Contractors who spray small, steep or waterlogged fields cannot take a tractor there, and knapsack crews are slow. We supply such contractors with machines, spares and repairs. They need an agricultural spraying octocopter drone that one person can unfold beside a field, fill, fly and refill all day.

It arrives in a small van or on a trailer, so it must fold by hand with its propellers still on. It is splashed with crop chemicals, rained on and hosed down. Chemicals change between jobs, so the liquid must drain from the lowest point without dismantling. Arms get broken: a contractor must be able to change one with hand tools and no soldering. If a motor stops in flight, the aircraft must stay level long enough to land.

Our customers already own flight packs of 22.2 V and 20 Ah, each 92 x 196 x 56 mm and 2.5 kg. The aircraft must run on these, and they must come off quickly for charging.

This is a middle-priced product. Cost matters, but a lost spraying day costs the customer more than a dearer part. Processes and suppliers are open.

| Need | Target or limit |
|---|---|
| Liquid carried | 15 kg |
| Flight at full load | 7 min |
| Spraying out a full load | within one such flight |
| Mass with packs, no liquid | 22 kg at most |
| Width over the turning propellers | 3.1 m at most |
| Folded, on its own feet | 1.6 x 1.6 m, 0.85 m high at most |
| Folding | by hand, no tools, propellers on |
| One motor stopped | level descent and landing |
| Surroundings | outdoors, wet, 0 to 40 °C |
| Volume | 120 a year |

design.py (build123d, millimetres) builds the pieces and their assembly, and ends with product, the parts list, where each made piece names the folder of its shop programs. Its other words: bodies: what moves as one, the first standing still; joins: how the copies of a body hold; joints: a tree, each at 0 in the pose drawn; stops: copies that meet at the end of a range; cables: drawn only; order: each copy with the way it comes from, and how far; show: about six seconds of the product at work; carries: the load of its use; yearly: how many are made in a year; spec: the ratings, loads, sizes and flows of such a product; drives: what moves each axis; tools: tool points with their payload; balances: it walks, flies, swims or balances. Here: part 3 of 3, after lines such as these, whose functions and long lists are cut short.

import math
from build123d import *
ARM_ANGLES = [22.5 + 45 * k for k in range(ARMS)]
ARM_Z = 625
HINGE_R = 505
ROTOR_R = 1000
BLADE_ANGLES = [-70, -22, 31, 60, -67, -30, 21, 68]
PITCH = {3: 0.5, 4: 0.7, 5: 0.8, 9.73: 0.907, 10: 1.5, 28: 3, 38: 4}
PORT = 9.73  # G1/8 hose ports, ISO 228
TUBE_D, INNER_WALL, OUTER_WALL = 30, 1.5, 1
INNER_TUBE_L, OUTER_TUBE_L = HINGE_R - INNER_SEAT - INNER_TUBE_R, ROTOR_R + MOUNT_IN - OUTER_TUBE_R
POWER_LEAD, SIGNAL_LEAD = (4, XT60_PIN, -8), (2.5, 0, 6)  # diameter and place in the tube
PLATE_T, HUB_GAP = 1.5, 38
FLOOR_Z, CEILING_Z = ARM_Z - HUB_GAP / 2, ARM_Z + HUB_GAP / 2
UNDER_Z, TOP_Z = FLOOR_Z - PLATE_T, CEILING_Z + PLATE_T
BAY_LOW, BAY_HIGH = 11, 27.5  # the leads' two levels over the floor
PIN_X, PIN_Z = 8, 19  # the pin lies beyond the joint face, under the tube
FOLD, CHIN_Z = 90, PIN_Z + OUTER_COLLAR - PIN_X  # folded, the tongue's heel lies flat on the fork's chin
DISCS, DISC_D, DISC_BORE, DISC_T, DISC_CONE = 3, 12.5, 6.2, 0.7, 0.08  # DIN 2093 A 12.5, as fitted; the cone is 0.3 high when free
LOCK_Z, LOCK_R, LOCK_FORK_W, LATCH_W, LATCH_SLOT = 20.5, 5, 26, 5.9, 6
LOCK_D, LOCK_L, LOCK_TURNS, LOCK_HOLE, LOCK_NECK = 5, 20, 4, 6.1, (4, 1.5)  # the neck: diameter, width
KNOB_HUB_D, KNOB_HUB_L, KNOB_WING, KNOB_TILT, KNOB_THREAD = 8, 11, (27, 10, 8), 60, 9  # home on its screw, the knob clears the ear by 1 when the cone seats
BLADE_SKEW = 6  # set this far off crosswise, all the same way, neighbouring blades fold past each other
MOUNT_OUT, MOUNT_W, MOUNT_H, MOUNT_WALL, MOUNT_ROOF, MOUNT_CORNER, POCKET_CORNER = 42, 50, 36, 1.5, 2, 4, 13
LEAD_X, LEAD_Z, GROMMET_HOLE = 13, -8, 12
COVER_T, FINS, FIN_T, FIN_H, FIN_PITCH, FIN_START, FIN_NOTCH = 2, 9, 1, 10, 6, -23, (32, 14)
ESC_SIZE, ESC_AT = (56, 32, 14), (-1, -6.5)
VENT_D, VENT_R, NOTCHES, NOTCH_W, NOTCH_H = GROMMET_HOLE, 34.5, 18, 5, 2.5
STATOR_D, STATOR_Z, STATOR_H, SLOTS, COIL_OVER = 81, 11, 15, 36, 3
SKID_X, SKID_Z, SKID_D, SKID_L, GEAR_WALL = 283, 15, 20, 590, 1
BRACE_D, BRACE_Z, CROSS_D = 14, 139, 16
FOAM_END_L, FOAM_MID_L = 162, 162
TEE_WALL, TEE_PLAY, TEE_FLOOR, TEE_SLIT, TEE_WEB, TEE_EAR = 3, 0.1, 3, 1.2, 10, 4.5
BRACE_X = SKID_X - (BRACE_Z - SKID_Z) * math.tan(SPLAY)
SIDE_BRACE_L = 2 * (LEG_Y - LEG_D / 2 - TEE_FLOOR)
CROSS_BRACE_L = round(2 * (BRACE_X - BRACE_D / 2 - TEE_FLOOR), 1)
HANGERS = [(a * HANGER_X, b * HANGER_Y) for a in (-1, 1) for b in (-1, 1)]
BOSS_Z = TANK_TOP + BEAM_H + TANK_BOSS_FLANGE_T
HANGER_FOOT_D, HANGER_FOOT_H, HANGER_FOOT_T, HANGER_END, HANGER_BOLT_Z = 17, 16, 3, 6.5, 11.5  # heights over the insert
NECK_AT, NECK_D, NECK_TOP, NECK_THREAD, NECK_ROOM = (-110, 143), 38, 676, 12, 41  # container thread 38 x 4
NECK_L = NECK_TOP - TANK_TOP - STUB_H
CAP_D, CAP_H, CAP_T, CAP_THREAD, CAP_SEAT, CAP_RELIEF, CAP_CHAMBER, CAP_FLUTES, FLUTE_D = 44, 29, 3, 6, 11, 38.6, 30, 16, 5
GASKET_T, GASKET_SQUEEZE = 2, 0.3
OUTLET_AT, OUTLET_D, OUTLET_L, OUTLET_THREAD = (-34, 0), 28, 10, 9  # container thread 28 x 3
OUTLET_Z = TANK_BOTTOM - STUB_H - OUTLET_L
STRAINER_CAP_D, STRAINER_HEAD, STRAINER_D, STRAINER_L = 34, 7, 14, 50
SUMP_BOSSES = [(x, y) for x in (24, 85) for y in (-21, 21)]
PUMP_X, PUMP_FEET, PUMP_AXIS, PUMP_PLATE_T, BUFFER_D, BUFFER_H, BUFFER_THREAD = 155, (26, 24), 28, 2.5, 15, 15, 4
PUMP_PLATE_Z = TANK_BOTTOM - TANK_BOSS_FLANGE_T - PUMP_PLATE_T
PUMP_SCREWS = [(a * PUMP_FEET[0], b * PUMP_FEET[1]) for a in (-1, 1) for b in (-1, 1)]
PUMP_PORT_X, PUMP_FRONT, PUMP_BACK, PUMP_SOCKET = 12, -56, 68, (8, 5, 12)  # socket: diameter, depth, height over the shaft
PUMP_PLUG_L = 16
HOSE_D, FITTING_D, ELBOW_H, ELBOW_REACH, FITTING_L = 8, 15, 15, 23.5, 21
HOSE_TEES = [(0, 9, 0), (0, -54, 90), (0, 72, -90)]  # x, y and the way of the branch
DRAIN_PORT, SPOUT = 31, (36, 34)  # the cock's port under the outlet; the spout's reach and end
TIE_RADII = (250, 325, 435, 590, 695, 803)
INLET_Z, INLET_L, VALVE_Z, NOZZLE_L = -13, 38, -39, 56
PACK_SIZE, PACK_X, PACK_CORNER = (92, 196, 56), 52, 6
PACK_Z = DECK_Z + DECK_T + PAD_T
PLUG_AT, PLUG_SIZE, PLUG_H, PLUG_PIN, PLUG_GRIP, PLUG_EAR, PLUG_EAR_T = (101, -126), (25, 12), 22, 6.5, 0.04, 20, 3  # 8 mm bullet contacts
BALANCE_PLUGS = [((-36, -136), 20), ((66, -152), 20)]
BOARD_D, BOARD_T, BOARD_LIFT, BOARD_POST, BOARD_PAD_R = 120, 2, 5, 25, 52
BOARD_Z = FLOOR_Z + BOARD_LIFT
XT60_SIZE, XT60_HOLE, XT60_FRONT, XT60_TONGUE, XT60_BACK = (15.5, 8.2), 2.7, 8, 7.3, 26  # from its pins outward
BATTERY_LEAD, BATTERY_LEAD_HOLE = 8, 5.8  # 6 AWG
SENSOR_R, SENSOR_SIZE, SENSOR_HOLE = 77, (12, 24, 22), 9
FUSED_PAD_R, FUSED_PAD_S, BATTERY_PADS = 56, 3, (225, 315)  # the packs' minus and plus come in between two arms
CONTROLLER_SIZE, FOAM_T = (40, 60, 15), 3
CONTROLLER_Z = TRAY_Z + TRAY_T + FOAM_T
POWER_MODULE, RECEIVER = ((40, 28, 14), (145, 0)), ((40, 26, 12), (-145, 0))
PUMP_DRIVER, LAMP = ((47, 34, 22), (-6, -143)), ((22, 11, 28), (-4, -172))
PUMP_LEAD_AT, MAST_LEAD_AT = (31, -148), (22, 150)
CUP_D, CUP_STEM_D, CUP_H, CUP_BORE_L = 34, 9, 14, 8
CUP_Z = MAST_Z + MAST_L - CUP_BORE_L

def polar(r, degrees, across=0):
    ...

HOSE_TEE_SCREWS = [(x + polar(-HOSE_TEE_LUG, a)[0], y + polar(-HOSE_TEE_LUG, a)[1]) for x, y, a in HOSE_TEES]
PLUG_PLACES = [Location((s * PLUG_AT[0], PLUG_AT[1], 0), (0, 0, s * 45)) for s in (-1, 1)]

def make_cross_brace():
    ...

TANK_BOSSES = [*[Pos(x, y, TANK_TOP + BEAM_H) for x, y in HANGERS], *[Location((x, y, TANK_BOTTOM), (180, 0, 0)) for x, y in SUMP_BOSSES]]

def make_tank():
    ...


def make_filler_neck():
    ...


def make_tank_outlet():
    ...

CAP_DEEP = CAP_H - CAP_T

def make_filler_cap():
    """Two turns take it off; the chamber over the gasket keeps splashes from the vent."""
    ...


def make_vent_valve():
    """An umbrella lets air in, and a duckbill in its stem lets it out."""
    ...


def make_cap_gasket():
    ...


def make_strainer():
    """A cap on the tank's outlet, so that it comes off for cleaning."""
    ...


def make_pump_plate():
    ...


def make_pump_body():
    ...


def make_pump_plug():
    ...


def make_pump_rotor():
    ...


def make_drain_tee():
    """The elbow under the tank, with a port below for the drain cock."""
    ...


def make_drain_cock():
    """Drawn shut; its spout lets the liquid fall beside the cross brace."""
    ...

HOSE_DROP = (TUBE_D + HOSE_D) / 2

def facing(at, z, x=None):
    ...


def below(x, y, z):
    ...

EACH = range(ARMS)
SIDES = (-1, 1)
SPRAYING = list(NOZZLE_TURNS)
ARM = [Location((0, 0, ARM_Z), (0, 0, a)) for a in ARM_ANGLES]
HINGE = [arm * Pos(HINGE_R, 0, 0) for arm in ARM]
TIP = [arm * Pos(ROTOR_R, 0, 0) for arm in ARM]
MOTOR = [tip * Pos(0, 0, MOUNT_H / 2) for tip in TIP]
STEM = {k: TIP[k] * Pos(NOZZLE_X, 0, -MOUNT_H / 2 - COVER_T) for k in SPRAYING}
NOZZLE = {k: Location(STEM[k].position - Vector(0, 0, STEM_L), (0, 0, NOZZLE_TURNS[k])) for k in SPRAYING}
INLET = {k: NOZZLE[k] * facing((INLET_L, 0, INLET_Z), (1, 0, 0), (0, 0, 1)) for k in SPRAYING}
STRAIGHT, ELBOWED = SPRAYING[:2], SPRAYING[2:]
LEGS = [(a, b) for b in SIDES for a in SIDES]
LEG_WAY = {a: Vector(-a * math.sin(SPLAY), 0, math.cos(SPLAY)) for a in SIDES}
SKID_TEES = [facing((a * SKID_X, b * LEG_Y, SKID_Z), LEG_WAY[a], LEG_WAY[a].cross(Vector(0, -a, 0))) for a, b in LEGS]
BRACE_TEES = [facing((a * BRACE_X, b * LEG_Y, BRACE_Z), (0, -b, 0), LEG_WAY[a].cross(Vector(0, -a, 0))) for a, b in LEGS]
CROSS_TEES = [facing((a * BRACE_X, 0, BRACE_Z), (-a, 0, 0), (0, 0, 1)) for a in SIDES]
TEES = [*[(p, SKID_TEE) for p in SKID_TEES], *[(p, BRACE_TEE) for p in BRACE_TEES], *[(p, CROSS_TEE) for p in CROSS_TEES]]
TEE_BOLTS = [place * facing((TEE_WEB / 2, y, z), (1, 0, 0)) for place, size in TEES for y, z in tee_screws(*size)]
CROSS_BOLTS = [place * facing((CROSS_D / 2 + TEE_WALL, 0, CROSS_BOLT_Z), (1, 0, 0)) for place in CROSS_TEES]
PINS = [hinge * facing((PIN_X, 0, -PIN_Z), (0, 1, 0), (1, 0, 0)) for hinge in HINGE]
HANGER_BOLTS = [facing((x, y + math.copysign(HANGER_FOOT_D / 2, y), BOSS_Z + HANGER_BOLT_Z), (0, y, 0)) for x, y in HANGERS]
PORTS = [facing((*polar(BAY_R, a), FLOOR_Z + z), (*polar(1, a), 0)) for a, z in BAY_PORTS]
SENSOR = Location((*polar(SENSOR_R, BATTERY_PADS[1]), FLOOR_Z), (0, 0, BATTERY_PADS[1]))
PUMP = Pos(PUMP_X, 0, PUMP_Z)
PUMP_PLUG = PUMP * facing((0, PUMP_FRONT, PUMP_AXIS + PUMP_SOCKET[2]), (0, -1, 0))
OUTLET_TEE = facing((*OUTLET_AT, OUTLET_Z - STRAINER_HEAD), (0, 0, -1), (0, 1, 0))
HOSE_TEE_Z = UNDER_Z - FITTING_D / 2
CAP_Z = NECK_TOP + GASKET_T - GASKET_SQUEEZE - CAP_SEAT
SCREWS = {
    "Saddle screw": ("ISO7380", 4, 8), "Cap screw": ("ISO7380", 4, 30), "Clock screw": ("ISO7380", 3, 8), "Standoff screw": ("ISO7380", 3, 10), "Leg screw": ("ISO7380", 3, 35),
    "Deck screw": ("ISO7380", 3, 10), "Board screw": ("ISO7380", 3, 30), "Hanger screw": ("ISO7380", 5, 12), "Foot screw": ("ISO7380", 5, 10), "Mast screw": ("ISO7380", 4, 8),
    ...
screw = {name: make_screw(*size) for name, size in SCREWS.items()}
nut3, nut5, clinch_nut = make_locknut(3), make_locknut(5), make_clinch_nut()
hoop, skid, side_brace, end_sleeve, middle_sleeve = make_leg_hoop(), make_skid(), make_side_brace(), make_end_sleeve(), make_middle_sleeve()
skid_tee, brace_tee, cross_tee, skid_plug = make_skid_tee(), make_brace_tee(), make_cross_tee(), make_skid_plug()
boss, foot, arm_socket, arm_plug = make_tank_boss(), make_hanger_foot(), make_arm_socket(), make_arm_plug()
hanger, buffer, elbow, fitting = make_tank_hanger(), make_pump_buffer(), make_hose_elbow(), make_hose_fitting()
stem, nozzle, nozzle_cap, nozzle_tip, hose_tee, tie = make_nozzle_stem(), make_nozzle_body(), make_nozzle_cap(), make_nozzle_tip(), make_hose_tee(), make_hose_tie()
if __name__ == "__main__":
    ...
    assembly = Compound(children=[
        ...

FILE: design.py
        *[facing((a * SKID_X, -SKID_L / 2, SKID_Z), (0, 1, 0)) * skid for a in SIDES],  # Skid
        *[facing((a * SKID_X, b * SKID_L / 2, SKID_Z), (0, -b, 0)) * end_sleeve for a, b in LEGS],  # End sleeve
        *[facing((a * SKID_X, -FOAM_MID_L / 2, SKID_Z), (0, 1, 0)) * middle_sleeve for a in SIDES],  # Middle sleeve
        *[facing((a * SKID_X, b * SKID_L / 2, SKID_Z), (0, b, 0)) * skid_plug for a, b in LEGS],  # Skid plug
        *[facing((a * BRACE_X, -SIDE_BRACE_L / 2, BRACE_Z), (0, 1, 0)) * side_brace for a in SIDES],  # Side brace
        facing((-CROSS_BRACE_L / 2, 0, BRACE_Z), (1, 0, 0)) * make_cross_brace(),  # Cross brace-1
        *[place * skid_tee for place in SKID_TEES],  # Skid tee
        *[place * brace_tee for place in BRACE_TEES],  # Brace tee
        *[place * cross_tee for place in CROSS_TEES],  # Cross tee
        *[place * screw["Tee screw"] for place in TEE_BOLTS],  # Tee screw
        *[place * below(0, 0, -TEE_WEB) * nut3 for place in TEE_BOLTS],  # Tee nut
        *[place * screw["Cross bolt"] for place in CROSS_BOLTS],  # Cross bolt
        *[place * below(0, 0, -CROSS_D - 2 * TEE_WALL) * nut3 for place in CROSS_BOLTS],  # Cross nut
        Pos(0, 0, 0) * make_tank(),  # Tank-1
        Pos(*NECK_AT, NECK_TOP - NECK_L) * make_filler_neck(),  # Filler neck-1
        below(*OUTLET_AT, OUTLET_Z + OUTLET_L) * make_tank_outlet(),  # Tank outlet-1
        Pos(*NECK_AT, CAP_Z) * make_filler_cap(),  # Filler cap-1
        Pos(*NECK_AT, NECK_TOP - GASKET_SQUEEZE) * make_cap_gasket(),  # Cap gasket-1
        Pos(*OUTLET_AT, OUTLET_Z) * make_strainer(),  # Strainer-1
        Pos(*NECK_AT, CAP_Z + CAP_DEEP) * make_vent_valve(),  # Vent valve-1
        *[place * boss for place in TANK_BOSSES],  # Tank boss
        *[Pos(x, y, BOSS_Z) * foot for x, y in HANGERS],  # Hanger foot
        *[Pos(x, y, BOSS_Z + HANGER_FOOT_T) * screw["Foot screw"] for x, y in HANGERS],  # Foot screw
        *[place * screw["Hanger bolt, thread lock"] for place in HANGER_BOLTS],  # Hanger bolt, thread lock
        *[Pos(x, y, BOSS_Z + HANGER_END) * hanger for x, y in HANGERS],  # Tank hanger
        *[Pos(x, y, FLOOR_Z) * screw["Hanger screw"] for x, y in HANGERS],  # Hanger screw
        Pos(0, 0, PUMP_PLATE_Z) * make_pump_plate(),  # Pump plate-1
        *[below(x, y, PUMP_PLATE_Z) * screw["Sump screw"] for x, y in SUMP_BOSSES],  # Sump screw
        *[PUMP * Pos(x, y, -BUFFER_H) * buffer for x, y in PUMP_SCREWS],  # Pump buffer
        *[PUMP * below(x, y, -BUFFER_H - PUMP_PLATE_T) * screw["Pump screw"] for x, y in PUMP_SCREWS],  # Pump screw
        *[PUMP * Pos(x, y, 2.5) * screw["Pump screw"] for x, y in PUMP_SCREWS],  # Pump screw
        PUMP * make_pump_body(),  # Pump body-1
        PUMP * make_pump_rotor(),  # Pump rotor-1
        PUMP_PLUG * make_pump_plug(),  # Pump plug-1
        *[INLET[k] * elbow for k in ELBOWED],  # Hose elbow
        OUTLET_TEE * make_drain_tee(),  # Drain tee-1
        OUTLET_TEE * Pos(0, 0, DRAIN_PORT) * make_drain_cock(),  # Drain cock-1
        *[INLET[k] * fitting for k in STRAIGHT],  # Hose fitting
        *[Location((x, y, HOSE_TEE_Z), (0, 0, turn)) * hose_tee for x, y, turn in HOSE_TEES],  # Hose tee
        *[Pos(x, y, FLOOR_Z) * screw["Hose tee screw"] for x, y in HOSE_TEE_SCREWS],  # Hose tee screw
        *[below(x, y, UNDER_Z - FITTING_D) * nut3 for x, y in HOSE_TEE_SCREWS],  # Hose tee nut
        *[ARM[k] * Pos(r, 0, 0) * tie for k in SPRAYING for r in TIE_RADII],  # Hose tie
        *[STEM[k] * stem for k in SPRAYING],  # Nozzle stem
        *[STEM[k] * Pos(0, 0, COVER_T) * screw["Stem screw"] for k in SPRAYING],  # Stem screw
        *[NOZZLE[k] * nozzle for k in SPRAYING],  # Nozzle body
        *[NOZZLE[k] * nozzle_cap for k in SPRAYING],  # Nozzle cap
        *[NOZZLE[k] * nozzle_tip for k in SPRAYING],  # Nozzle tip
    ])


# ---------------------------------------------------------------- the product

def copies(name, *numbers):
    return [f"{name}-{n}" for n in numbers]


def share(name, k, each=1):
    """The copies of a piece that belong to arm (or leg, or nozzle) k."""
    return copies(name, *range(k * each + 1, (k + 1) * each + 1))


def one(name, k):
    return f"{name}-{k + 1}"


def xyz(v):
    return [round(c, 4) for c in Vector(v)]


def at(place, x=0, y=0, z=0):
    return (place * Pos(x, y, z)).position


def way(place, x=0, y=0, z=0):
    return at(place, x, y, z) - place.position


def thread(male, d, start, end):
    return {"male": male, "d": d, "pitch": PITCH[d], "from": list(start), "to": list(end)}


def made(name, material, finish, *threads):
    return name, {"folder": name.lower().replace(" ", "_"), "material": material, "finish": finish, **({"threads": list(threads)} if threads else {})}


def bought(name, sold_as, material, finish, grams, *threads, **more):
    return name, {"bought": sold_as, "material": material, "finish": finish, "grams": grams, **({"threads": list(threads)} if threads else {}), **more}


ALU, LAMINATE, BLACK, RED, MILKY = "aluminium 6061-T6", "phenolic laminate", "#18181a anodised", "#b3202a anodised", "#f2f2ee plastic"
HARD_ALU, SHEET_ALU, CARBON = "aluminium 7075-T6", "aluminium 5052-H32", "#1d1e20 plastic"
PUMP_NAME = "diaphragm pump with brushless motor, 24 V 40 W, 3.5 l/min, 10 bar, push-in ports 8 mm"
NOZZLE_NAME = "spray nozzle with anti-drip valve, screen, bayonet cap and 110 degree fan tip, 0.55 l/min at 2.8 bar"
MOTOR_NAME = "frameless outrunner motor 8115, 36 slots, 40 poles, 100 KV, 44.4 V 1200 W, sensorless"
PIECES = dict([
    made("Lower plate", HARD_ALU, BLACK), made("Upper plate", ALU, BLACK), made("Battery deck", SHEET_ALU, BLACK), made("Controller tray", LAMINATE, "black plastic"),
    made("Bay wall", "PA12", "black plastic"), made("Bay gasket", "foam", "#1c1c1e foam"), made("Hatch gasket", "foam", "#1c1c1e foam"), made("Pack rib", "foam", "#1c1c1e foam"),
    made("Root saddle", ALU, BLACK), made("Root cap", ALU, BLACK), made("Leg clamp", ALU, BLACK), made("Hub standoff", ALU, BLACK),
    made("Battery pad", "foam", "#1c1c1e foam"), made("Lip pad", "foam", "#1c1c1e foam"), made("Controller pad", "foam", "dark grey foam"), made("Power board", "FR4", "green"),
    made("Mast foot", ALU, BLACK), made("Mast", HARD_ALU, BLACK), made("Antenna cup", ALU, BLACK),
    made("Inner socket", HARD_ALU, BLACK), made("Outer socket", HARD_ALU, BLACK),
    made("Hinge bush", LAMINATE, "brown plastic"), made("Hinge pin", "stainless steel 420", "stainless steel"), made("Lock screw", "stainless steel 303", "stainless steel"),
    made("Motor mount", ALU, BLACK), made("Mount cover", "aluminium 6063-T6", BLACK),
    made("Motor base", ALU, BLACK), made("Motor bell", ALU, BLACK), made("Motor shaft", "stainless steel 420", "stainless steel"), made("Propeller cap", ALU, BLACK),
    made("Leg hoop", ALU, BLACK), made("Skid", ALU, BLACK), made("Side brace", ALU, BLACK), made("Cross brace", ALU, BLACK),
    made("End sleeve", "foam", "#2c2c2e foam"), made("Middle sleeve", "foam", "#2c2c2e foam"),
    made("Skid tee", "PA12", "black plastic"), made("Brace tee", "PA12", "black plastic"), made("Cross tee", "PA12", "black plastic"),
    made("Tank", "HDPE", MILKY), made("Filler neck", "HDPE", MILKY, thread(True, NECK_D, (0, 0, NECK_L), (0, 0, NECK_L - NECK_THREAD))),
    made("Tank outlet", "HDPE", MILKY, thread(True, OUTLET_D, (0, 0, OUTLET_L), (0, 0, 0))),
    made("Tank boss", ALU, "plain aluminium"), made("Cap gasket", "rubber EPDM", "black rubber"), made("Lead grommet", "rubber EPDM", "black rubber"),
    made("Filler cap", "PP", "#1668e0 plastic", thread(False, NECK_D, (0, 0, 0), (0, 0, CAP_THREAD))),
    made("Tank hanger", ALU, RED), made("Hanger foot", ALU, RED), made("Pump plate", SHEET_ALU, BLACK), made("Nozzle stem", ALU, BLACK),
    *[(name, {"bought": f"{kind} M{d}x{length}", "material": "stainless steel A2", "finish": "blackened stainless steel"}) for name, (kind, d, length) in SCREWS.items()],
    *[(name, {"bought": f"ISO10511 M{d}", "material": "stainless steel A2", "finish": "blackened stainless steel"})
      for name, d in {"Board nut": 3, "Tee nut": 3, "Cross nut": 3, "Hose tee nut": 3, "Hinge nut": 5}.items()],
    ("Deck nut", {"bought": "CLINCH M3", "material": "stainless steel A2"}),
    bought("Inner tube", f"roll-wrapped carbon fibre tube {TUBE_D} x {INNER_WALL} wall, {INNER_TUBE_L} long", "carbon fibre", CARBON, 85),
    bought("Outer tube", f"roll-wrapped carbon fibre tube {TUBE_D} x {OUTER_WALL} wall, {OUTER_TUBE_L} long", "carbon fibre", CARBON, 61),
    bought("Inner rivet", "blind rivet ISO 15983 3.2 x 8, dome head, stainless", "stainless steel A2", "blackened stainless steel", 0.6, set=True),
    bought("Outer rivet", "blind rivet ISO 15983 3.2 x 6, dome head, stainless", "stainless steel A2", "blackened stainless steel", 0.55, set=True),
    bought("Disc spring", "disc spring DIN 2093 A 12.5 x 6.2 x 0.7, free height 1.0, 660 N at 0.225", "stainless spring steel 301", "stainless steel", 0.51, flexible=True),
    ("Bearing inner ring", {"bought": "BEARING 6901"}), ("Bearing outer ring", {"bought": "BEARING 6901"}),
    bought("Wave washer", "wave spring washer 12 x 18 x 0.2, for 12 mm shaft, free height 1.4, 25 N", "spring steel", "bright steel", 0.216, flexible=True),
    bought("Circlip", "shaft circlip DIN 471 12 x 1, groove 11.5 x 1.1", "spring steel", "blackened spring steel", 0.496, flexible=True),
    bought("Motor stator", MOTOR_NAME, "electrical steel and copper", "copper", 250),
    bought("Motor rotor", MOTOR_NAME, "steel", "black paint", 130),
    bought("Propeller CW", "carbon fibre propeller 29 x 9.5, clockwise", "carbon fibre", "#3a3e44 plastic", 100),
    bought("Propeller CCW", "carbon fibre propeller 29 x 9.5, anticlockwise", "carbon fibre", "#3a3e44 plastic", 100),
    bought("Speed controller", "brushless speed controller ESC 80 A, 6 to 14 cells, potted, IP67", "aluminium and epoxy", "black plastic", 60),
    bought("Lock knob", "T-knob 27 mm, nylon, with M5 brass insert", "pa6 and brass", "black plastic", 5, thread(False, LOCK_D, (0, 0, 0), (0, 0, KNOB_THREAD))),
    bought("Battery pack", "lithium polymer battery pack 6S 22.2 V 20 Ah 25C, with protection and thermistor", "lithium polymer", "#c4c7cb plastic", 2500),
    bought("Battery strap", "hook-and-loop strap 20 x 600", "nylon webbing", "black fabric", 12, flexible=True),
    bought("Power socket", "two-pole keyed panel socket with two screw ears, 8 mm contacts, 150 A, 300 A peak", "brass and nylon", "#f0d020 plastic", 22),
    bought("Power plug", "two-pole keyed anti-spark plug, 8 mm contacts, 150 A, 300 A peak", "brass and nylon", "#f0d020 plastic", 22),
    bought("Current sensor", "Hall current sensor 250 A, 9 mm window, 5 V 0.1 W, potted", "PBT and ferrite", "black plastic", 12),
    bought("Arm socket", "XT60PW board socket, 30 A, 60 A peak", "brass and nylon", "#f0d020 plastic", 3.5),
    bought("Arm plug", "XT60 plug, 30 A, 60 A peak", "brass and nylon", "#f0d020 plastic", 3.5),
    bought("Pump plug", "keyed round plug, 8 mm, 3 pins, 4 A, IP67", "TPU and brass", "black plastic", 4),
    bought("Vent valve", "two-way umbrella and duckbill valve 12 mm, for a 4 mm hole, opens at 5 mbar either way", "rubber FKM", "black rubber", 0.3, flexible=True),
    bought("Balance plug", "JST-XH balance plug, 7 pins, with grip", "nylon", "white plastic", 2),
    bought("Flight controller", "flight controller module with IMU and barometer, 5 V 3 W", "aluminium", "dark grey plastic", 60),
    bought("Power module", "power module with voltage monitor, 15 to 60 V in, 5 V 5 A out, potted", "aluminium and epoxy", "dark grey plastic", 35),
    bought("Radio receiver", "radio receiver module 2.4 GHz, 5 V 1 W, potted", "ABS", "black plastic", 15),
    bought("Pump driver", "pump driver module, 15 to 60 V in, 24 V 3 A out, potted", "aluminium and epoxy", "black plastic", 55),
    bought("Status lamp", "LED status lamp module, 5 V 1 W, potted", "PC", "#d8d8d4 plastic", 12),
    bought("Satellite antenna", "GNSS receiver with compass, 5 V 0.5 W", "ASA", "white plastic", 45),
    bought("Deck spacer", "aluminium round spacer M3 x 5, plain, outside 6", "aluminium", "plain aluminium", 0.27),
    bought("Board spacer", "aluminium round spacer M3 x 5, threaded, outside 6", "aluminium", "plain aluminium", 0.29, thread(False, 3, (0, 0, 0), (0, 0, BOARD_LIFT))),
    bought("Tray spacer", "round spacer M3 x 12, bore 3.2, outside 6, nylon", "pa6", "natural white nylon", 0.28),
    *[bought(name, f"rubber grommet for a 12 mm hole, 12 x 8, {MOUNT_WALL} mm panel", "rubber", "black rubber", 1, flexible=True) for name in ("Mount grommet", "Motor grommet", "Bay grommet")],
    bought("Plate grommet", f"quick-fit rubber grommet for a 12 mm hole, 12 x 8, {PLATE_T} mm panel", "rubber", "black rubber", 1, flexible=True),
    bought("Skid plug", "tube end plug or cap, plug for tube dia. 20 x 1-2", "polyethylene", "black plastic", 1.5, flexible=True),
    bought("Strainer", "tank outlet cap 28 x 3 with captive O-ring and 50 mesh strainer, port G1/8", "PP", "black plastic", 11,
           thread(False, OUTLET_D, (0, 0, OUTLET_THREAD), (0, 0, 0)), thread(False, PORT, (0, 0, -STRAINER_HEAD), (0, 0, 1))),
    bought("Pump buffer", "rubber buffer mount 15 x 15 M4, two tapped holes", "rubber CR and steel", "black rubber", 7,
           thread(False, 4, (0, 0, 0), (0, 0, BUFFER_THREAD)), thread(False, 4, (0, 0, BUFFER_H), (0, 0, BUFFER_H - BUFFER_THREAD))),
    bought("Pump body", PUMP_NAME, "PP and steel", "black plastic", 270), bought("Pump rotor", PUMP_NAME, "steel", "steel", 90),
    bought("Hose elbow", "push-in elbow G1/8 with O-ring, 8 mm tube, swivelling, 10 bar", "acetal", "black plastic", 8, thread(True, PORT, (0, 0, 0), (0, 0, -6))),
    bought("Drain tee", "push-in elbow G1/8 with O-ring, 8 mm tube, swivelling, with a second G1/8 port in line, 10 bar", "acetal", "black plastic", 11,
           thread(True, PORT, (0, 0, 0), (0, 0, -6)), thread(False, PORT, (0, 0, DRAIN_PORT), (0, 0, DRAIN_PORT - 8))),
    bought("Drain cock", "ball cock G1/8 with O-ring, lever and bent spout, 10 bar", "stainless steel 316", "stainless steel", 55, thread(True, PORT, (0, 0, 0), (0, 0, -6))),
    bought("Hose fitting", "push-in fitting G1/8 with O-ring, 8 mm tube, straight, 10 bar", "acetal", "black plastic", 5, thread(True, PORT, (0, 0, 0), (0, 0, -6))),
    bought("Hose tee", "push-in tee, 8 mm tube, with fixing eye, 10 bar", "acetal", "black plastic", 12),
    bought("Hose tie", "cable tie 3.6 x 200, nylon, 180 N", "pa66", "black nylon", 0.96, flexible=True),
    bought("Nozzle body", NOZZLE_NAME, "PP-GF30", "black plastic", 32, thread(True, 10, (0, 0, 0), (0, 0, 8)), thread(False, PORT, (INLET_L, 0, INLET_Z), (INLET_L - 8, 0, INLET_Z))),
    bought("Nozzle cap", NOZZLE_NAME, "acetal", "#12a85c plastic", 6), bought("Nozzle tip", NOZZLE_NAME, "acetal and stainless steel", "#12a85c plastic", 2),
])


def propeller(k):
    return one("Propeller CCW" if k % 2 else "Propeller CW", k // 2)

def ties(k):
    return share("Hose tie", SPRAYING.index(k), len(TIE_RADII)) if k in SPRAYING else []


def inlet(k):
    return one("Hose fitting", STRAIGHT.index(k)) if k in STRAIGHT else one("Hose elbow", ELBOWED.index(k))


def spray_head(k):
    return [*(one(name, SPRAYING.index(k)) for name in ("Nozzle stem", "Stem screw", "Nozzle body", "Nozzle cap", "Nozzle tip")), inlet(k)] if k in SPRAYING else []


BODIES = {"frame": ["Lower plate-1"], "pump shaft": ["Pump rotor-1"], "cap": ["Filler cap-1", "Cap gasket-1", "Vent valve-1"]}
JOINTS, JOINS, STOPS, DRIVES = [], [], [], []
INNER_TIES = sum(r < HINGE_R for r in TIE_RADII)
UNSCREW = 360 * LOCK_TURNS
CROSSWISE = [(arm - blade) % 180 - 90 + BLADE_SKEW for arm, blade in zip(ARM_ANGLES, BLADE_ANGLES)]  # the magnets' cogging keeps the blades as they are set
for k in EACH:
    n, across = k + 1, xyz(way(ARM[k], y=1))
    BODIES[f"outer arm {n}"] = [
        *(one(name, k) for name in ("Outer socket", "Outer tube", "Motor mount", "Mount grommet", "Mount cover", "Speed controller", "Motor base", "Motor grommet", "Motor stator")),
        *share("Hinge bush", k, 2), *share("Pinch screw", k, 2), *share("Bearing outer ring", k, 2), *share("Cover screw", k, 4), *share("Motor screw, thread lock", k, 4),
        *share("Outer rivet", k, 4), f"Lead grommet-{2 * n}", *spray_head(k), *ties(k)[INNER_TIES:]]
    BODIES[f"bell {n}"] = [*(one(name, k) for name in ("Motor bell", "Motor rotor", "Motor shaft", "Wave washer", "Circlip", "Propeller cap")),
                           propeller(k), *share("Bearing inner ring", k, 2), *share("Propeller screw, thread lock", k, 4)]
    BODIES[f"knob {n}"] = [one("Lock screw", k), one("Lock knob", k)]  # the knob is screwed home onto the screw's end, with high-strength thread lock
    JOINTS += [
        {"name": f"lock {n}", "type": "screw", "on": "frame", "moves": f"knob {n}", "at": xyz(at(HINGE[k], z=LOCK_Z)), "axis": across, "pitch": PITCH[LOCK_D], "range": [0, UNSCREW]},
        {"name": f"fold {n}", "type": "hinge", "on": "frame", "moves": f"outer arm {n}", "at": xyz(PINS[k].position), "axis": across,
         "range": [0, FOLD], "after": {f"lock {n}": UNSCREW, f"rotor {n}": CROSSWISE[k]}, "holds_by": [f"Hinge bush-{2 * n}", one("Inner socket", k)]},
        {"name": f"rotor {n}", "type": "hinge", "on": f"outer arm {n}", "moves": f"bell {n}", "at": xyz(MOTOR[k].position), "axis": [0, 0, 1]}]
    STOPS += [{"joint": f"fold {n}", "at": end, "between": [one("Outer socket", k), one("Inner socket", k)]} for end in (0, FOLD)]
    STOPS += [{"joint": f"lock {n}", "at": end, "between": [one("Lock screw", k), one(name, k)]} for end, name in ((0, "Outer socket"), (UNSCREW, "Inner socket"))]
    # 0.095 N m an ampere: 18 A lasting and 27 A at the peak; a laden hover takes 1.4 N m
    DRIVES += [{"joint": f"rotor {n}", "by": [one("Motor stator", k), one("Motor rotor", k)], "rated": 1.7, "peak": 2.6, "speed": 3900 * 6}]
    JOINS += [
        [one("Inner tube", k), one("Inner socket", k), "glue"], [one("Outer tube", k), one("Outer socket", k), "glue"], [one("Outer tube", k), one("Motor mount", k), "clamp"],
        [f"Lead grommet-{2 * n - 1}", one("Inner tube", k), "press"], [f"Lead grommet-{2 * n}", one("Outer tube", k), "press"],
        [one("Mount grommet", k), one("Motor mount", k), "snap"], [one("Motor grommet", k), one("Motor base", k), "snap"],
        [one("Bay grommet", k), "Bay wall-1", "snap"], [one("Arm socket", k), "Power board-1", "solder"],
        [one("Arm plug", k), one("Arm socket", k), "press"],  # every plug holds by its contact springs, and pulls off by hand
        *([bush, one("Outer socket", k), "press"] for bush in share("Hinge bush", k, 2)),
        [one("Circlip", k), one("Motor shaft", k), "snap"],
        [one("Speed controller", k), one("Mount cover", k), "glue"], [one("Motor stator", k), one("Motor base", k), "glue"],
        [one("Motor rotor", k), one("Motor bell", k), "glue"], [one("Motor shaft", k), one("Motor bell", k), "press"],
        *([ring, one("Motor base", k), "glue"] for ring in share("Bearing outer ring", k, 2)),
        *([tie, one("Inner tube" if i < INNER_TIES else "Outer tube", k), "tie"] for i, tie in enumerate(ties(k)))]
JOINTS += [
    {"name": "pump", "type": "hinge", "on": "frame", "moves": "pump shaft", "at": xyz(at(PUMP, z=PUMP_AXIS)), "axis": [0, 1, 0]},
    {"name": "filler", "type": "screw", "on": "frame", "moves": "cap", "at": [*NECK_AT, NECK_TOP], "axis": [0, 0, 1], "pitch": PITCH[NECK_D],
     "range": [0, 360 * CAP_SEAT / PITCH[NECK_D]], "comes_out": True}]
DRIVES += [{"joint": "pump", "by": ["Pump body-1", "Pump rotor-1"], "rated": 0.12, "peak": 0.2, "speed": 3000 * 6}]
for i, (a, b) in enumerate(LEGS):
    leg, side = one("Leg hoop", b > 0), int(a > 0)
    JOINS += [[one("Skid tee", i), leg, "clamp"], [one("Skid tee", i), one("Skid", side), "clamp"], [one("Brace tee", i), leg, "clamp"],
              [one("Brace tee", i), one("Side brace", side), "clamp"], [f"Leg clamp-{2 * i + 2}", leg, "clamp"],
              [one("End sleeve", i), one("Skid", side), "glue"], [one("Skid plug", i), one("Skid", side), "press"]]
for i in range(2):
    JOINS += [[one("Cross tee", i), one("Side brace", i), "clamp"], [one("Cross tee", i), "Cross brace-1", "clamp"], [one("Middle sleeve", i), one("Skid", i), "glue"],
              [one("Power plug", i), one("Power socket", i), "press"],
              *([strap, one("Battery pack", i), "tie"] for strap in copies("Battery strap", 1, 2)), [one("Battery strap", i), "Battery deck-1", "tie"]]
MODULES = ["Power module-1", "Current sensor-1", "Radio receiver-1", "Pump driver-1", "Status lamp-1"]
JOINS += [
    ["Filler neck-1", "Tank-1", "weld"], ["Tank outlet-1", "Tank-1", "weld"],
    *([insert, "Tank-1", "press"] for insert in share("Tank boss", 0, len(TANK_BOSSES))), *([nut, "Upper plate-1", "press"] for nut in share("Deck nut", 0, 4)),
    ["Bay wall-1", "Lower plate-1", "glue"],  # bedded in sealant, which also closes its grommets round their leads
    ["Bay gasket-1", "Upper plate-1", "glue"], ["Hatch gasket-1", "Upper plate-1", "glue"], ["Pack rib-1", "Battery pad-1", "glue"],
    ["Vent valve-1", "Filler cap-1", "snap"], ["Pump plug-1", "Pump body-1", "press"], ["Plate grommet-1", "Lower plate-1", "snap"], ["Plate grommet-2", "Upper plate-1", "snap"],
    # Pads, modules and antenna stick by double-sided tape, and peel off to be changed
    ["Battery pad-1", "Battery deck-1", "glue"], ["Controller pad-1", "Controller tray-1", "glue"], ["Flight controller-1", "Controller pad-1", "glue"],
    *([pad, "Battery deck-1", "glue"] for pad in copies("Lip pad", 1, 2)), *([unit, "Lower plate-1", "glue"] for unit in MODULES),
    ["Satellite antenna-1", "Antenna cup-1", "glue"],
    ["Mast-1", "Mast foot-1", "glue"], ["Mast-1", "Antenna cup-1", "glue"]]  # epoxy


# ---- order of assembly; each arm's harness is drawn in with its plugs on as the arm is built, and the hoses are pushed home before they are tied

ABOVE, BENEATH, FRONT, REAR = (0, 0, 1), (0, 0, -1), (0, -1, 0), (0, 1, 0)


def put(what, source=None, travel=0):
    return {"put": [what] if isinstance(what, str) else what, **({"from": xyz(source), "travel": travel} if source else {})}


def aside(name, steps, source=None, travel=0):
    return [{"group": name, "steps": steps}, put("@" + name, source, travel)]


def arm_steps(k):
    n, out, side = k + 1, way(ARM[k], x=1), way(ARM[k], y=1)
    motor = [
        put(one("Motor base", k)), put(one("Motor grommet", k), ABOVE, 12),
        put([f"Bearing outer ring-{2 * n - 1}", f"Bearing inner ring-{2 * n - 1}"], BENEATH, 10), put([f"Bearing outer ring-{2 * n}", f"Bearing inner ring-{2 * n}"], ABOVE, 10),
        put(one("Motor stator", k), ABOVE, 25), put(one("Wave washer", k), ABOVE, 8),
        *aside(f"bell {n}", [put(one("Motor bell", k)), put(one("Motor shaft", k), ABOVE, 50), put(one("Motor rotor", k), BENEATH, 40)], ABOVE, 40),
        put(one("Circlip", k), BENEATH, 6)]
    cover = [put(one("Mount cover", k)), put(one("Speed controller", k), ABOVE, 10)]
    if k in SPRAYING:
        stem, screw, *nozzle, fitting = spray_head(k)
        cover += [put(stem, BENEATH, 15), put(screw, ABOVE, 15), put(nozzle, BENEATH, 12), put(fitting, way(INLET[k], z=1), 10)]

    def rivets(name, first):
        return [put(f"{name}-{first + i}", s * side, 10) for i, s in enumerate(SIDES)]

    tongue = [one("Outer socket", k), *share("Hinge bush", k, 2)]
    hinge = [
        put(one("Inner socket", k)), *aside(f"tongue {n}", [put(tongue[0]), put(tongue[1], -side, 22), put(tongue[2], side, 22)], out, 25),
        # The lock screw goes in by the far ear with the tongue drawn out, and is run right back while the tongue returns
        {**put(one("Lock screw", k), -side, 40), "aside": {copy: xyz(out * 15) for copy in tongue}}, put(one("Lock knob", k), side, 12),
        *(put(disc, side, 15) for disc in share("Disc spring", k, DISCS)), put(one("Hinge pin", k), side, 40), put(one("Hinge nut", k), -side, 15)]
    head = [put(one("Motor mount", k)), put(one("Mount grommet", k), side, 10), *aside(f"motor {n}", motor, ABOVE, 12), put(share("Motor screw, thread lock", k, 4), BENEATH, 48)]
    return [
        *hinge, put(one("Inner tube", k), -out, 45), put(one("Outer tube", k), out, 45), *rivets("Inner rivet", 2 * k + 1), *rivets("Outer rivet", 4 * k + 1),
        put(f"Lead grommet-{2 * n - 1}", -out, 10), put(f"Lead grommet-{2 * n}", out, 10),
        *aside(f"head {n}", head, out, 50), put(share("Pinch screw", k, 2), side, 35), *rivets("Outer rivet", 4 * k + 3),
        *aside(f"cover {n}", cover, BENEATH, 25), put(share("Cover screw", k, 4), BENEATH, 22)]


def tee_steps(*tees):
    steps = []
    for i in tees:
        out = way(TEES[i][0], x=1)
        steps += [put(share("Tee screw", i, 2), out, 26), put(share("Tee nut", i, 2), -out, 14)]
    return steps


def hoop_steps(end):
    legs = (2 * end, 2 * end + 1)
    return [put(one("Leg hoop", end)), *(put(one("Brace tee", i), -LEG_WAY[LEGS[i][0]], 140) for i in legs), *(put(one("Skid tee", i), -LEG_WAY[LEGS[i][0]], 35) for i in legs)]


BRACES = [put("Cross brace-1"), put("Cross tee-1", (-1, 0, 0), 25), put("Cross tee-2", (1, 0, 0), 25), put(copies("Side brace", 1, 2), FRONT, 125), *tee_steps(8, 9),
          put(copies("Cross bolt", 1, 2), ABOVE, 35), put(copies("Cross nut", 1, 2), BENEATH, 12)]
GEAR = [*hoop_steps(0), *aside("braces", BRACES, REAR, 25), put(copies("Skid", 1, 2), FRONT, 430), put(copies("Middle sleeve", 1, 2), REAR, 385),
        *aside("rear hoop", hoop_steps(1), REAR, 220), *tee_steps(*range(8)),
        put(copies("End sleeve", 1, 2), FRONT, 170), put(copies("End sleeve", 3, 4), REAR, 170), put(copies("Skid plug", 1, 2), FRONT, 15), put(copies("Skid plug", 3, 4), REAR, 15)]
PUMP_SET = [put("Pump plate-1"), put(share("Pump buffer", 0, 4), ABOVE, 10), put(share("Pump screw", 0, 4), BENEATH, 10),
            put(["Pump body-1", "Pump rotor-1"], ABOVE, 10), put(share("Pump screw", 1, 4), ABOVE, 55)]
TANK_SET = [put("Tank-1"), put("Filler neck-1", ABOVE, 10), put("Tank outlet-1", BENEATH, 10),
            put(share("Tank boss", 0, 4), ABOVE, 18), put(share("Tank boss", 1, 4), BENEATH, 18), put("Strainer-1", BENEATH, 55), put("Drain tee-1", BENEATH, 10), put("Drain cock-1", BENEATH, 10),
            put(share("Hanger foot", 0, 4), ABOVE, 10), put(share("Foot screw", 0, 4), ABOVE, 28), *aside("pump", PUMP_SET, BENEATH, 70), put(share("Sump screw", 0, 4), BENEATH, 20)]
BAY = [put("Bay wall-1"), *(put(one("Bay grommet", i), way(port, z=1), 8) for i, port in enumerate(PORTS))]
LID = [put("Upper plate-1"), put(share("Deck nut", 0, 4), BENEATH, 8), put("Bay gasket-1", BENEATH, 8), put("Hatch gasket-1", ABOVE, 10),
       put("Plate grommet-2", ABOVE, 10), put("Mast foot-1", ABOVE, 10), put("Mast screw-1", BENEATH, 14)]
ORDER = [
    put("Lower plate-1"), *aside("bay", BAY, ABOVE, 10), put(share("Root saddle", 0, 16), ABOVE, 40), put(share("Saddle screw", 0, 32), BENEATH, 14),
    put(share("Hub standoff", 0, 12), ABOVE, 40), put(share("Standoff screw", 2, 4), BENEATH, 14), put("Plate grommet-1", ABOVE, 10),
    put(share("Hose tee", 0, 3), BENEATH, 10), put(share("Hose tee screw", 0, 3), ABOVE, 40), put(share("Hose tee nut", 0, 3), BENEATH, 12),
    put(share("Board screw", 0, 4), BENEATH, 35), put(share("Board spacer", 0, 4), ABOVE, 40), put(share("Tank hanger", 0, 4), BENEATH, 10), put(share("Hanger screw", 0, 4), ABOVE, 40),
    *aside("board", [put("Power board-1"), put(share("Arm socket", 0, 8), ABOVE, 10)], ABOVE, 40),
    # The battery leads are soldered into board and sockets while both lie open on the lower plate
    put(MODULES, ABOVE, 42), put(copies("Power socket", 1, 2), ABOVE, 25), put(share("Power socket screw", 0, 4), ABOVE, 32),
    put(share("Tray spacer", 0, 4), ABOVE, 32), put("Controller tray-1", ABOVE, 25), put(share("Board nut", 0, 4), ABOVE, 20),
    put(copies("Leg clamp", 1, 3, 5, 7), BENEATH, 20), *aside("landing gear", GEAR, BENEATH, 25), put(copies("Leg clamp", 2, 4, 6, 8), BENEATH, 15), put(share("Leg screw", 0, 8), BENEATH, 40),
    put("Controller pad-1", ABOVE, 20), put("Flight controller-1", ABOVE, 20),
    *(step for k in EACH for step in aside(f"arm {k + 1}", arm_steps(k), way(ARM[k], x=1), 115)), put(share("Clock screw", 0, 8), BENEATH, 12),
    *(put(one("Arm plug", k), way(ARM[k], x=1), 9) for k in EACH),
    put(share("Root cap", 0, 16), ABOVE, 22), *aside("lid", LID, ABOVE, 40), put(share("Cap screw", 0, 32), ABOVE, 35), put(share("Standoff screw", 0, 8), ABOVE, 14),
    put(share("Deck spacer", 0, 4), ABOVE, 10), put("Battery deck-1", ABOVE, 45), put(share("Deck screw", 0, 4), ABOVE, 20), put("Battery pad-1", ABOVE, 45),
    put(copies("Lip pad", 1, 2), ABOVE, 15), put("Pack rib-1", ABOVE, 20),
    {"group": "tank", "steps": TANK_SET}, {"put": ["@tank"], "path": [[0, 0, -75], [0, 480, 0]]}, put("Pump plug-1", FRONT, 10),
    put(copies("Hanger bolt, thread lock", 1, 3), FRONT, 40), put(copies("Hanger bolt, thread lock", 2, 4), REAR, 40),
    put("Mast-1", ABOVE, 18), put("Antenna cup-1", ABOVE, 12), put("Satellite antenna-1", ABOVE, 10), {"put": share("Hose tie", 0, len(SPRAYING) * len(TIE_RADII)), "in_place": "tied"},
    *aside("filler cap", [put("Filler cap-1"), put("Vent valve-1", BENEATH, 32), put("Cap gasket-1", BENEATH, 30)], ABOVE, 30),
    put(copies("Battery pack", 1, 2), ABOVE, 60), {"put": copies("Battery strap", 1, 2), "in_place": "tied"},
    put(copies("Power plug", 1, 2), ABOVE, 15), put(copies("Balance plug", 1, 2), ABOVE, 15),
    put([propeller(k) for k in EACH], ABOVE, 15), put(share("Propeller cap", 0, 8), ABOVE, 10), put(share("Propeller screw, thread lock", 0, 32), ABOVE, 24)]


# ---- leads and hoses

def cable(d, finish, corners, arm=None, bight=None):
    """A lead through its corners, each rounded to a little over three diameters; round a bight it hangs free. Beyond the hinge it lies on that arm's outer half."""
    points = [Vector(p) for p in corners]
    ways = [(b - a).normalized() for a, b in zip(points, points[1:])]
    marks = [(points[0], ways[0])]
    for p, before, after in zip(points[1:], ways, ways[1:]):
        reach = max(3.2 * d * math.tan(math.radians(before.get_angle(after)) / 2), 2)
        marks += [(p - before * reach, before), (p + after * reach, after)] if p != bight else []
    marks += [(points[-1], ways[-1])]
    return {"d": d, "finish": finish, "through": [[f"outer arm {arm + 1}" if arm is not None and math.hypot(p.X, p.Y) > HINGE_R else "frame", xyz(p), xyz(w)] for p, w in marks]}


def waves(start, y):
    """Slack inside a tube: a fold draws 30 mm of it through the hinge."""
    return [(start + 37.5 * i, y, 8 * (-1) ** i) for i in range(7)]


def through_arm(y, z, hinge):
    """A lead's corners from one grommet to the other; at the hinge it dips toward the pin."""
    return [(124, y, z), *waves(160, y), (440, y, hinge + 3), (HINGE_R - 4, y, hinge), (HINGE_R + 12, y, hinge), (570, y, hinge + 3), *waves(615, y), (878, y, z)]


def through_wall(angle, level, across, up, *radii):
    return [(*polar(r, angle, across), FLOOR_Z + level + up) for r in radii]


def on(place, *points):
    return [at(place, *p) for p in points]


RED_LEAD, BLACK_LEAD, PALE_HOSE = "#b01820 rubber", "black rubber", "#e8e8e2 plastic"
PAD_Z = BOARD_Z + BOARD_T
CONTROLLER_MID = CONTROLLER_Z + CONTROLLER_SIZE[2] / 2
ESC_TOP, ESC_SIDE = ESC_SIZE[2] - MOUNT_H / 2, ESC_AT[1] + ESC_SIZE[1] / 2

# Rail: 44.4 V from two packs in series, by 150 A plugs (300 A peak) and 6 AWG leads to the power board: 86 A at a laden hover, 144 A lasting,
#   216 A with all eight motors at their peak. The plus lead passes a Hall sensor, by which the flight controller counts the charge and limits the throttle.
#   The packs' own boards watch cells and heat and stop a charge; they never cut the supply in flight, and the motors' feeds have no fuse.
#   Motors 1 to 8: an XT60 plug and a 12 AWG pair (18 A lasting, 27 A peak) through each arm to its 80 A speed controller, which limits its own current,
#   and three phase leads from there to the stator.
#   Each speed controller takes its signal from the flight controller by a twisted lead beside the pair; it senses back-EMF, so there is no encoder, and no brake.
#   Pump: a pair with a 3 A fuse to the pump driver, 24 V 2 A from there by a keyed plug to the pump; the driver's signal comes from the flight controller.
# Rail: 5 V 2 A from the power module, which has a pair with a 3 A fuse and reports the packs' voltage, to the flight controller;
#   that feeds current sensor, receiver, antenna and lamp by their leads.
# There is no stop button on board: the radio cuts motors and pump, and pulling either plug isolates the aircraft.
CABLES = []
for k in EACH:
    for s, colour in ((-1, BLACK_LEAD), (1, RED_LEAD)):
        d, y, z = POWER_LEAD[0], s * POWER_LEAD[1], POWER_LEAD[2]
        far_end = [(ROTOR_R - 44, y, z), (ROTOR_R - 26, y, 8.9), (ROTOR_R + 20, y, 8.9), (ROTOR_R + 20, y, ESC_TOP)]  # long enough to lower the cover
        CABLES += [cable(d, colour, on(ARM[k], (BOARD_PAD_R + XT60_BACK, y, z), *through_arm(y, z, -4), *far_end), k)]
    rim = min(CONTROLLER_SIZE[0] / 2 / abs(polar(1, ARM_ANGLES[k])[0]), CONTROLLER_SIZE[1] / 2 / abs(polar(1, ARM_ANGLES[k])[1]))
    (d, y, z), port = SIGNAL_LEAD, CONTROLLER_MID + 3 - ARM_Z
    far_end = [(ROTOR_R + 10, y, z), (ROTOR_R + 10, y, ESC_TOP)]
    CABLES += [cable(d, "white rubber", on(ARM[k], (rim, y, port), (70, y, port), (84, y, z), *through_arm(y, z, 2), *far_end), k)]
    for dx, dz in (polar(1.8, a) for a in (90, 210, 330)):
        x, y, z, lane = LEAD_X + dx, VENT_R - dz, LEAD_Z + dz, ESC_SIDE + 4.2 - dx
        rise = [(x, y + 11, z), (dx, y, MOUNT_H / 2 - 6), (dx, y, MOUNT_H / 2 + STATOR_Z - COIL_OVER)]
        CABLES += [cable(3, BLACK_LEAD, on(TIP[k], (dx - 22, ESC_SIDE, z), (dx - 15, lane, z), (x, lane, z), *rise), k)]
for i, s in enumerate(SIDES):
    plug, wedge = PLUG_PLACES[i], BATTERY_PADS[i]
    for pin, colour in ((-1, BLACK_LEAD), (1, RED_LEAD)):
        top, x = at(plug, pin * PLUG_PIN, 0, CEILING_Z + 2 * PLUG_H - 2), s * 34 + pin * 8
        loop = [top + Vector(0, 0, 36 + 5 * pin * s), (x + s * 4, -PACK_SIZE[1] / 2 - 44 - 6 * pin * s, top.Z + 14 - 4 * pin * s)]
        CABLES += [cable(BATTERY_LEAD, colour, [top, *loop, (x, -PACK_SIZE[1] / 2, PACK_Z + 36)])]
    CABLES += [cable(BATTERY_LEAD, RED_LEAD if s > 0 else BLACK_LEAD, [at(plug, s * PLUG_PIN, 0, CEILING_Z - 16), *through_wall(wedge, BAY_LOW, 0, 0, 115, BOARD_PAD_R)])]
    place = Location((*BALANCE_PLUGS[i][0], TOP_Z + 3), (0, 0, BALANCE_PLUGS[i][1]))
    CABLES += [cable(3, "white rubber", [*on(place, (0, 8, 0), (0, 18, 0)), (s * PACK_X, -PACK_SIZE[1] / 2 - 12, PACK_Z + 24), (s * PACK_X, -PACK_SIZE[1] / 2, PACK_Z + 24)])]
link = [[at(PLUG_PLACES[i], -s * PLUG_PIN, 0, FLOOR_Z + BAY_HIGH - 2), *through_wall(BATTERY_PADS[i], BAY_HIGH, 0, 0, 115, 76)] for i, s in enumerate(SIDES)]
CABLES += [cable(BATTERY_LEAD, RED_LEAD, link[0] + link[1][::-1])]
module_in, driver_in = POWER_MODULE[1][0] - POWER_MODULE[0][0] / 2, PUMP_DRIVER[1][1] + PUMP_DRIVER[0][1] / 2
for s, colour in ((-1, BLACK_LEAD), (1, RED_LEAD)):
    for angle, end in ((0, module_in), (270, -driver_in)):
        CABLES += [cable(2, colour, [(*polar(FUSED_PAD_R, angle, s * FUSED_PAD_S), PAD_Z + 1), *through_wall(angle, BAY_LOW, s * 1.5, -1.6, 75, end)])]
half_w, half_l = CONTROLLER_SIZE[0] / 2, CONTROLLER_SIZE[1] / 2
pump_lead, lamp_in = at(PUMP_PLUG, z=PUMP_PLUG_L), LAMP[1][1] + LAMP[0][1] / 2
CABLES += [
    cable(3, BLACK_LEAD, [*through_wall(0, BAY_LOW, 0, 1.4, module_in, 80), (45, 0, CONTROLLER_MID), (half_w, 0, CONTROLLER_MID)]),
    cable(3, BLACK_LEAD, [*through_wall(180, BAY_LOW, 0, -1.4, -RECEIVER[1][0] - RECEIVER[0][0] / 2, 80), (-45, 0, CONTROLLER_MID), (-half_w, 0, CONTROLLER_MID)]),
    cable(2.5, "white rubber", [*through_wall(270, BAY_LOW, -1.5, 1.4, -driver_in, 49), (-1.5, -38, CONTROLLER_MID), (-1.5, -half_l, CONTROLLER_MID)]),
    cable(2.5, BLACK_LEAD, [(1.5, lamp_in, FLOOR_Z + 25), (1.5, driver_in + 6, FLOOR_Z + 25), *through_wall(270, BAY_LOW, 1.5, 1.4, 104, 49),
                            (1.5, -38, CONTROLLER_MID), (1.5, -half_l, CONTROLLER_MID)]),
    cable(2.5, BLACK_LEAD, [*on(SENSOR, (-SENSOR_SIZE[0] / 2, 8, 18), (-16, 8, 18)), (32, -17, CONTROLLER_MID), (half_w, -17, CONTROLLER_MID)]),
    cable(3, BLACK_LEAD, [(*MAST_LEAD_AT, CUP_Z + CUP_H), (*MAST_LEAD_AT, ARM_Z), *through_wall(90, BAY_HIGH, 0, 0, 115, half_l)]),
    cable(4, BLACK_LEAD, [(PUMP_DRIVER[1][0] + PUMP_DRIVER[0][0] / 2, PUMP_LEAD_AT[1], FLOOR_Z + 16), (*PUMP_LEAD_AT, FLOOR_Z + 16), (*PUMP_LEAD_AT, BOSS_Z + 8), (36, -196, BOSS_Z + 6), (78, -184, 445),
                          (pump_lead.X, -112, pump_lead.Z), pump_lead])]
outlet, suction, delivery = at(OUTLET_TEE, ELBOW_REACH, 0, ELBOW_H), at(PUMP, -PUMP_PORT_X, PUMP_BACK, PUMP_AXIS), at(PUMP, PUMP_PORT_X, PUMP_BACK, PUMP_AXIS)
(_, main_y, _), (_, front_y, _), (_, rear_y, _) = HOSE_TEES
CABLES += [
    cable(HOSE_D, PALE_HOSE, [outlet, outlet + Vector(0, 45, 0), (70, 112, 372), (suction.X, 112, suction.Z), suction]),
    cable(HOSE_D, PALE_HOSE, [delivery, delivery + Vector(0, 36, 0), (186, 88, 464), (194, main_y + 20, 576), (130, main_y, HOSE_TEE_Z), (ELBOW_REACH, main_y, HOSE_TEE_Z)]),
    cable(HOSE_D, PALE_HOSE, [(0, main_y - ELBOW_REACH, HOSE_TEE_Z), (0, front_y + ELBOW_REACH, HOSE_TEE_Z)]),
    cable(HOSE_D, PALE_HOSE, [(0, main_y + ELBOW_REACH, HOSE_TEE_Z), (0, rear_y - ELBOW_REACH, HOSE_TEE_Z)])]
for k in SPRAYING:
    s = math.copysign(1, polar(1, ARM_ANGLES[k])[0])
    bight = at(HINGE[k], PIN_X, 0, -60)
    along = [*on(ARM[k], (236, 0, -HOSE_DROP), (445, 0, -HOSE_DROP)), bight, *on(ARM[k], (580, 0, -HOSE_DROP), (815, 0, -HOSE_DROP))]
    if k in STRAIGHT:
        start, end = [(s * ELBOW_REACH, rear_y, HOSE_TEE_Z), (s * 174, rear_y, HOSE_TEE_Z)], on(INLET[k], (0, 0, FITTING_L + 14), (0, 0, FITTING_L))
    else:
        start = [(s * ELBOW_REACH, front_y, HOSE_TEE_Z), (s * 62, front_y, HOSE_TEE_Z - 3), (s * 84, -92, BOSS_Z + 4), (s * 82, -160, BOSS_Z + 4)]
        end = on(INLET[k], (ELBOW_REACH + 24, 0, ELBOW_H), (ELBOW_REACH, 0, ELBOW_H))
    CABLES += [cable(HOSE_D, PALE_HOSE, start + along + end, k, bight)]


def every(joint, value):
    return {f"{joint} {k + 1}": value for k in EACH}


def spin(turns):
    return {**{f"rotor {k + 1}": 360 * turns * (1 if k % 2 else -1) for k in EACH}, "pump": 360 * turns}


product = {
    "name": "Agricultural spraying octocopter drone",
    "yearly": 120,
    "pieces": PIECES,
    "bodies": BODIES,
    "joins": JOINS,
    "joints": JOINTS,
    "stops": STOPS,
    "drives": DRIVES,
    "tools": [{"on": "Tank-1", "at": [0, 0, 490], "payload_kg": 15}],
    "balances": True,
    "cables": CABLES,
    "order": ORDER,
    "carries": [{"on": ["Tank-1"], "newtons": 200}],
    "show": [{"move": {**every("lock", UNSCREW), **{f"rotor {k + 1}": CROSSWISE[k] for k in EACH}}, "seconds": 0.6},
             *({"move": every("fold", angle), "seconds": 1.2} for angle in (FOLD, 0)),
             {"move": every("lock", 0), "seconds": 0.5}, {"move": spin(6), "seconds": 3.5, "steady": True}],
    "spec": {"grams": 19000, "volts": 44.4, "watts": 3800, "run_hours": 0.117, "use": "aircraft, outdoor, wet", "celsius": [0, 40], "rpm": 2800,
             "flows": [{"of": "water", "bar": 0, "in": [*NECK_AT, NECK_TOP - 10], "out": xyz(at(OUTLET_TEE, ELBOW_REACH - 2, 0, ELBOW_H))},
                       {"of": "water", "bar": 2.8, "in": xyz(at(INLET[0], z=FITTING_L - 2)), "out": xyz(at(NOZZLE[0], z=-NOZZLE_L - 12))}]},
}
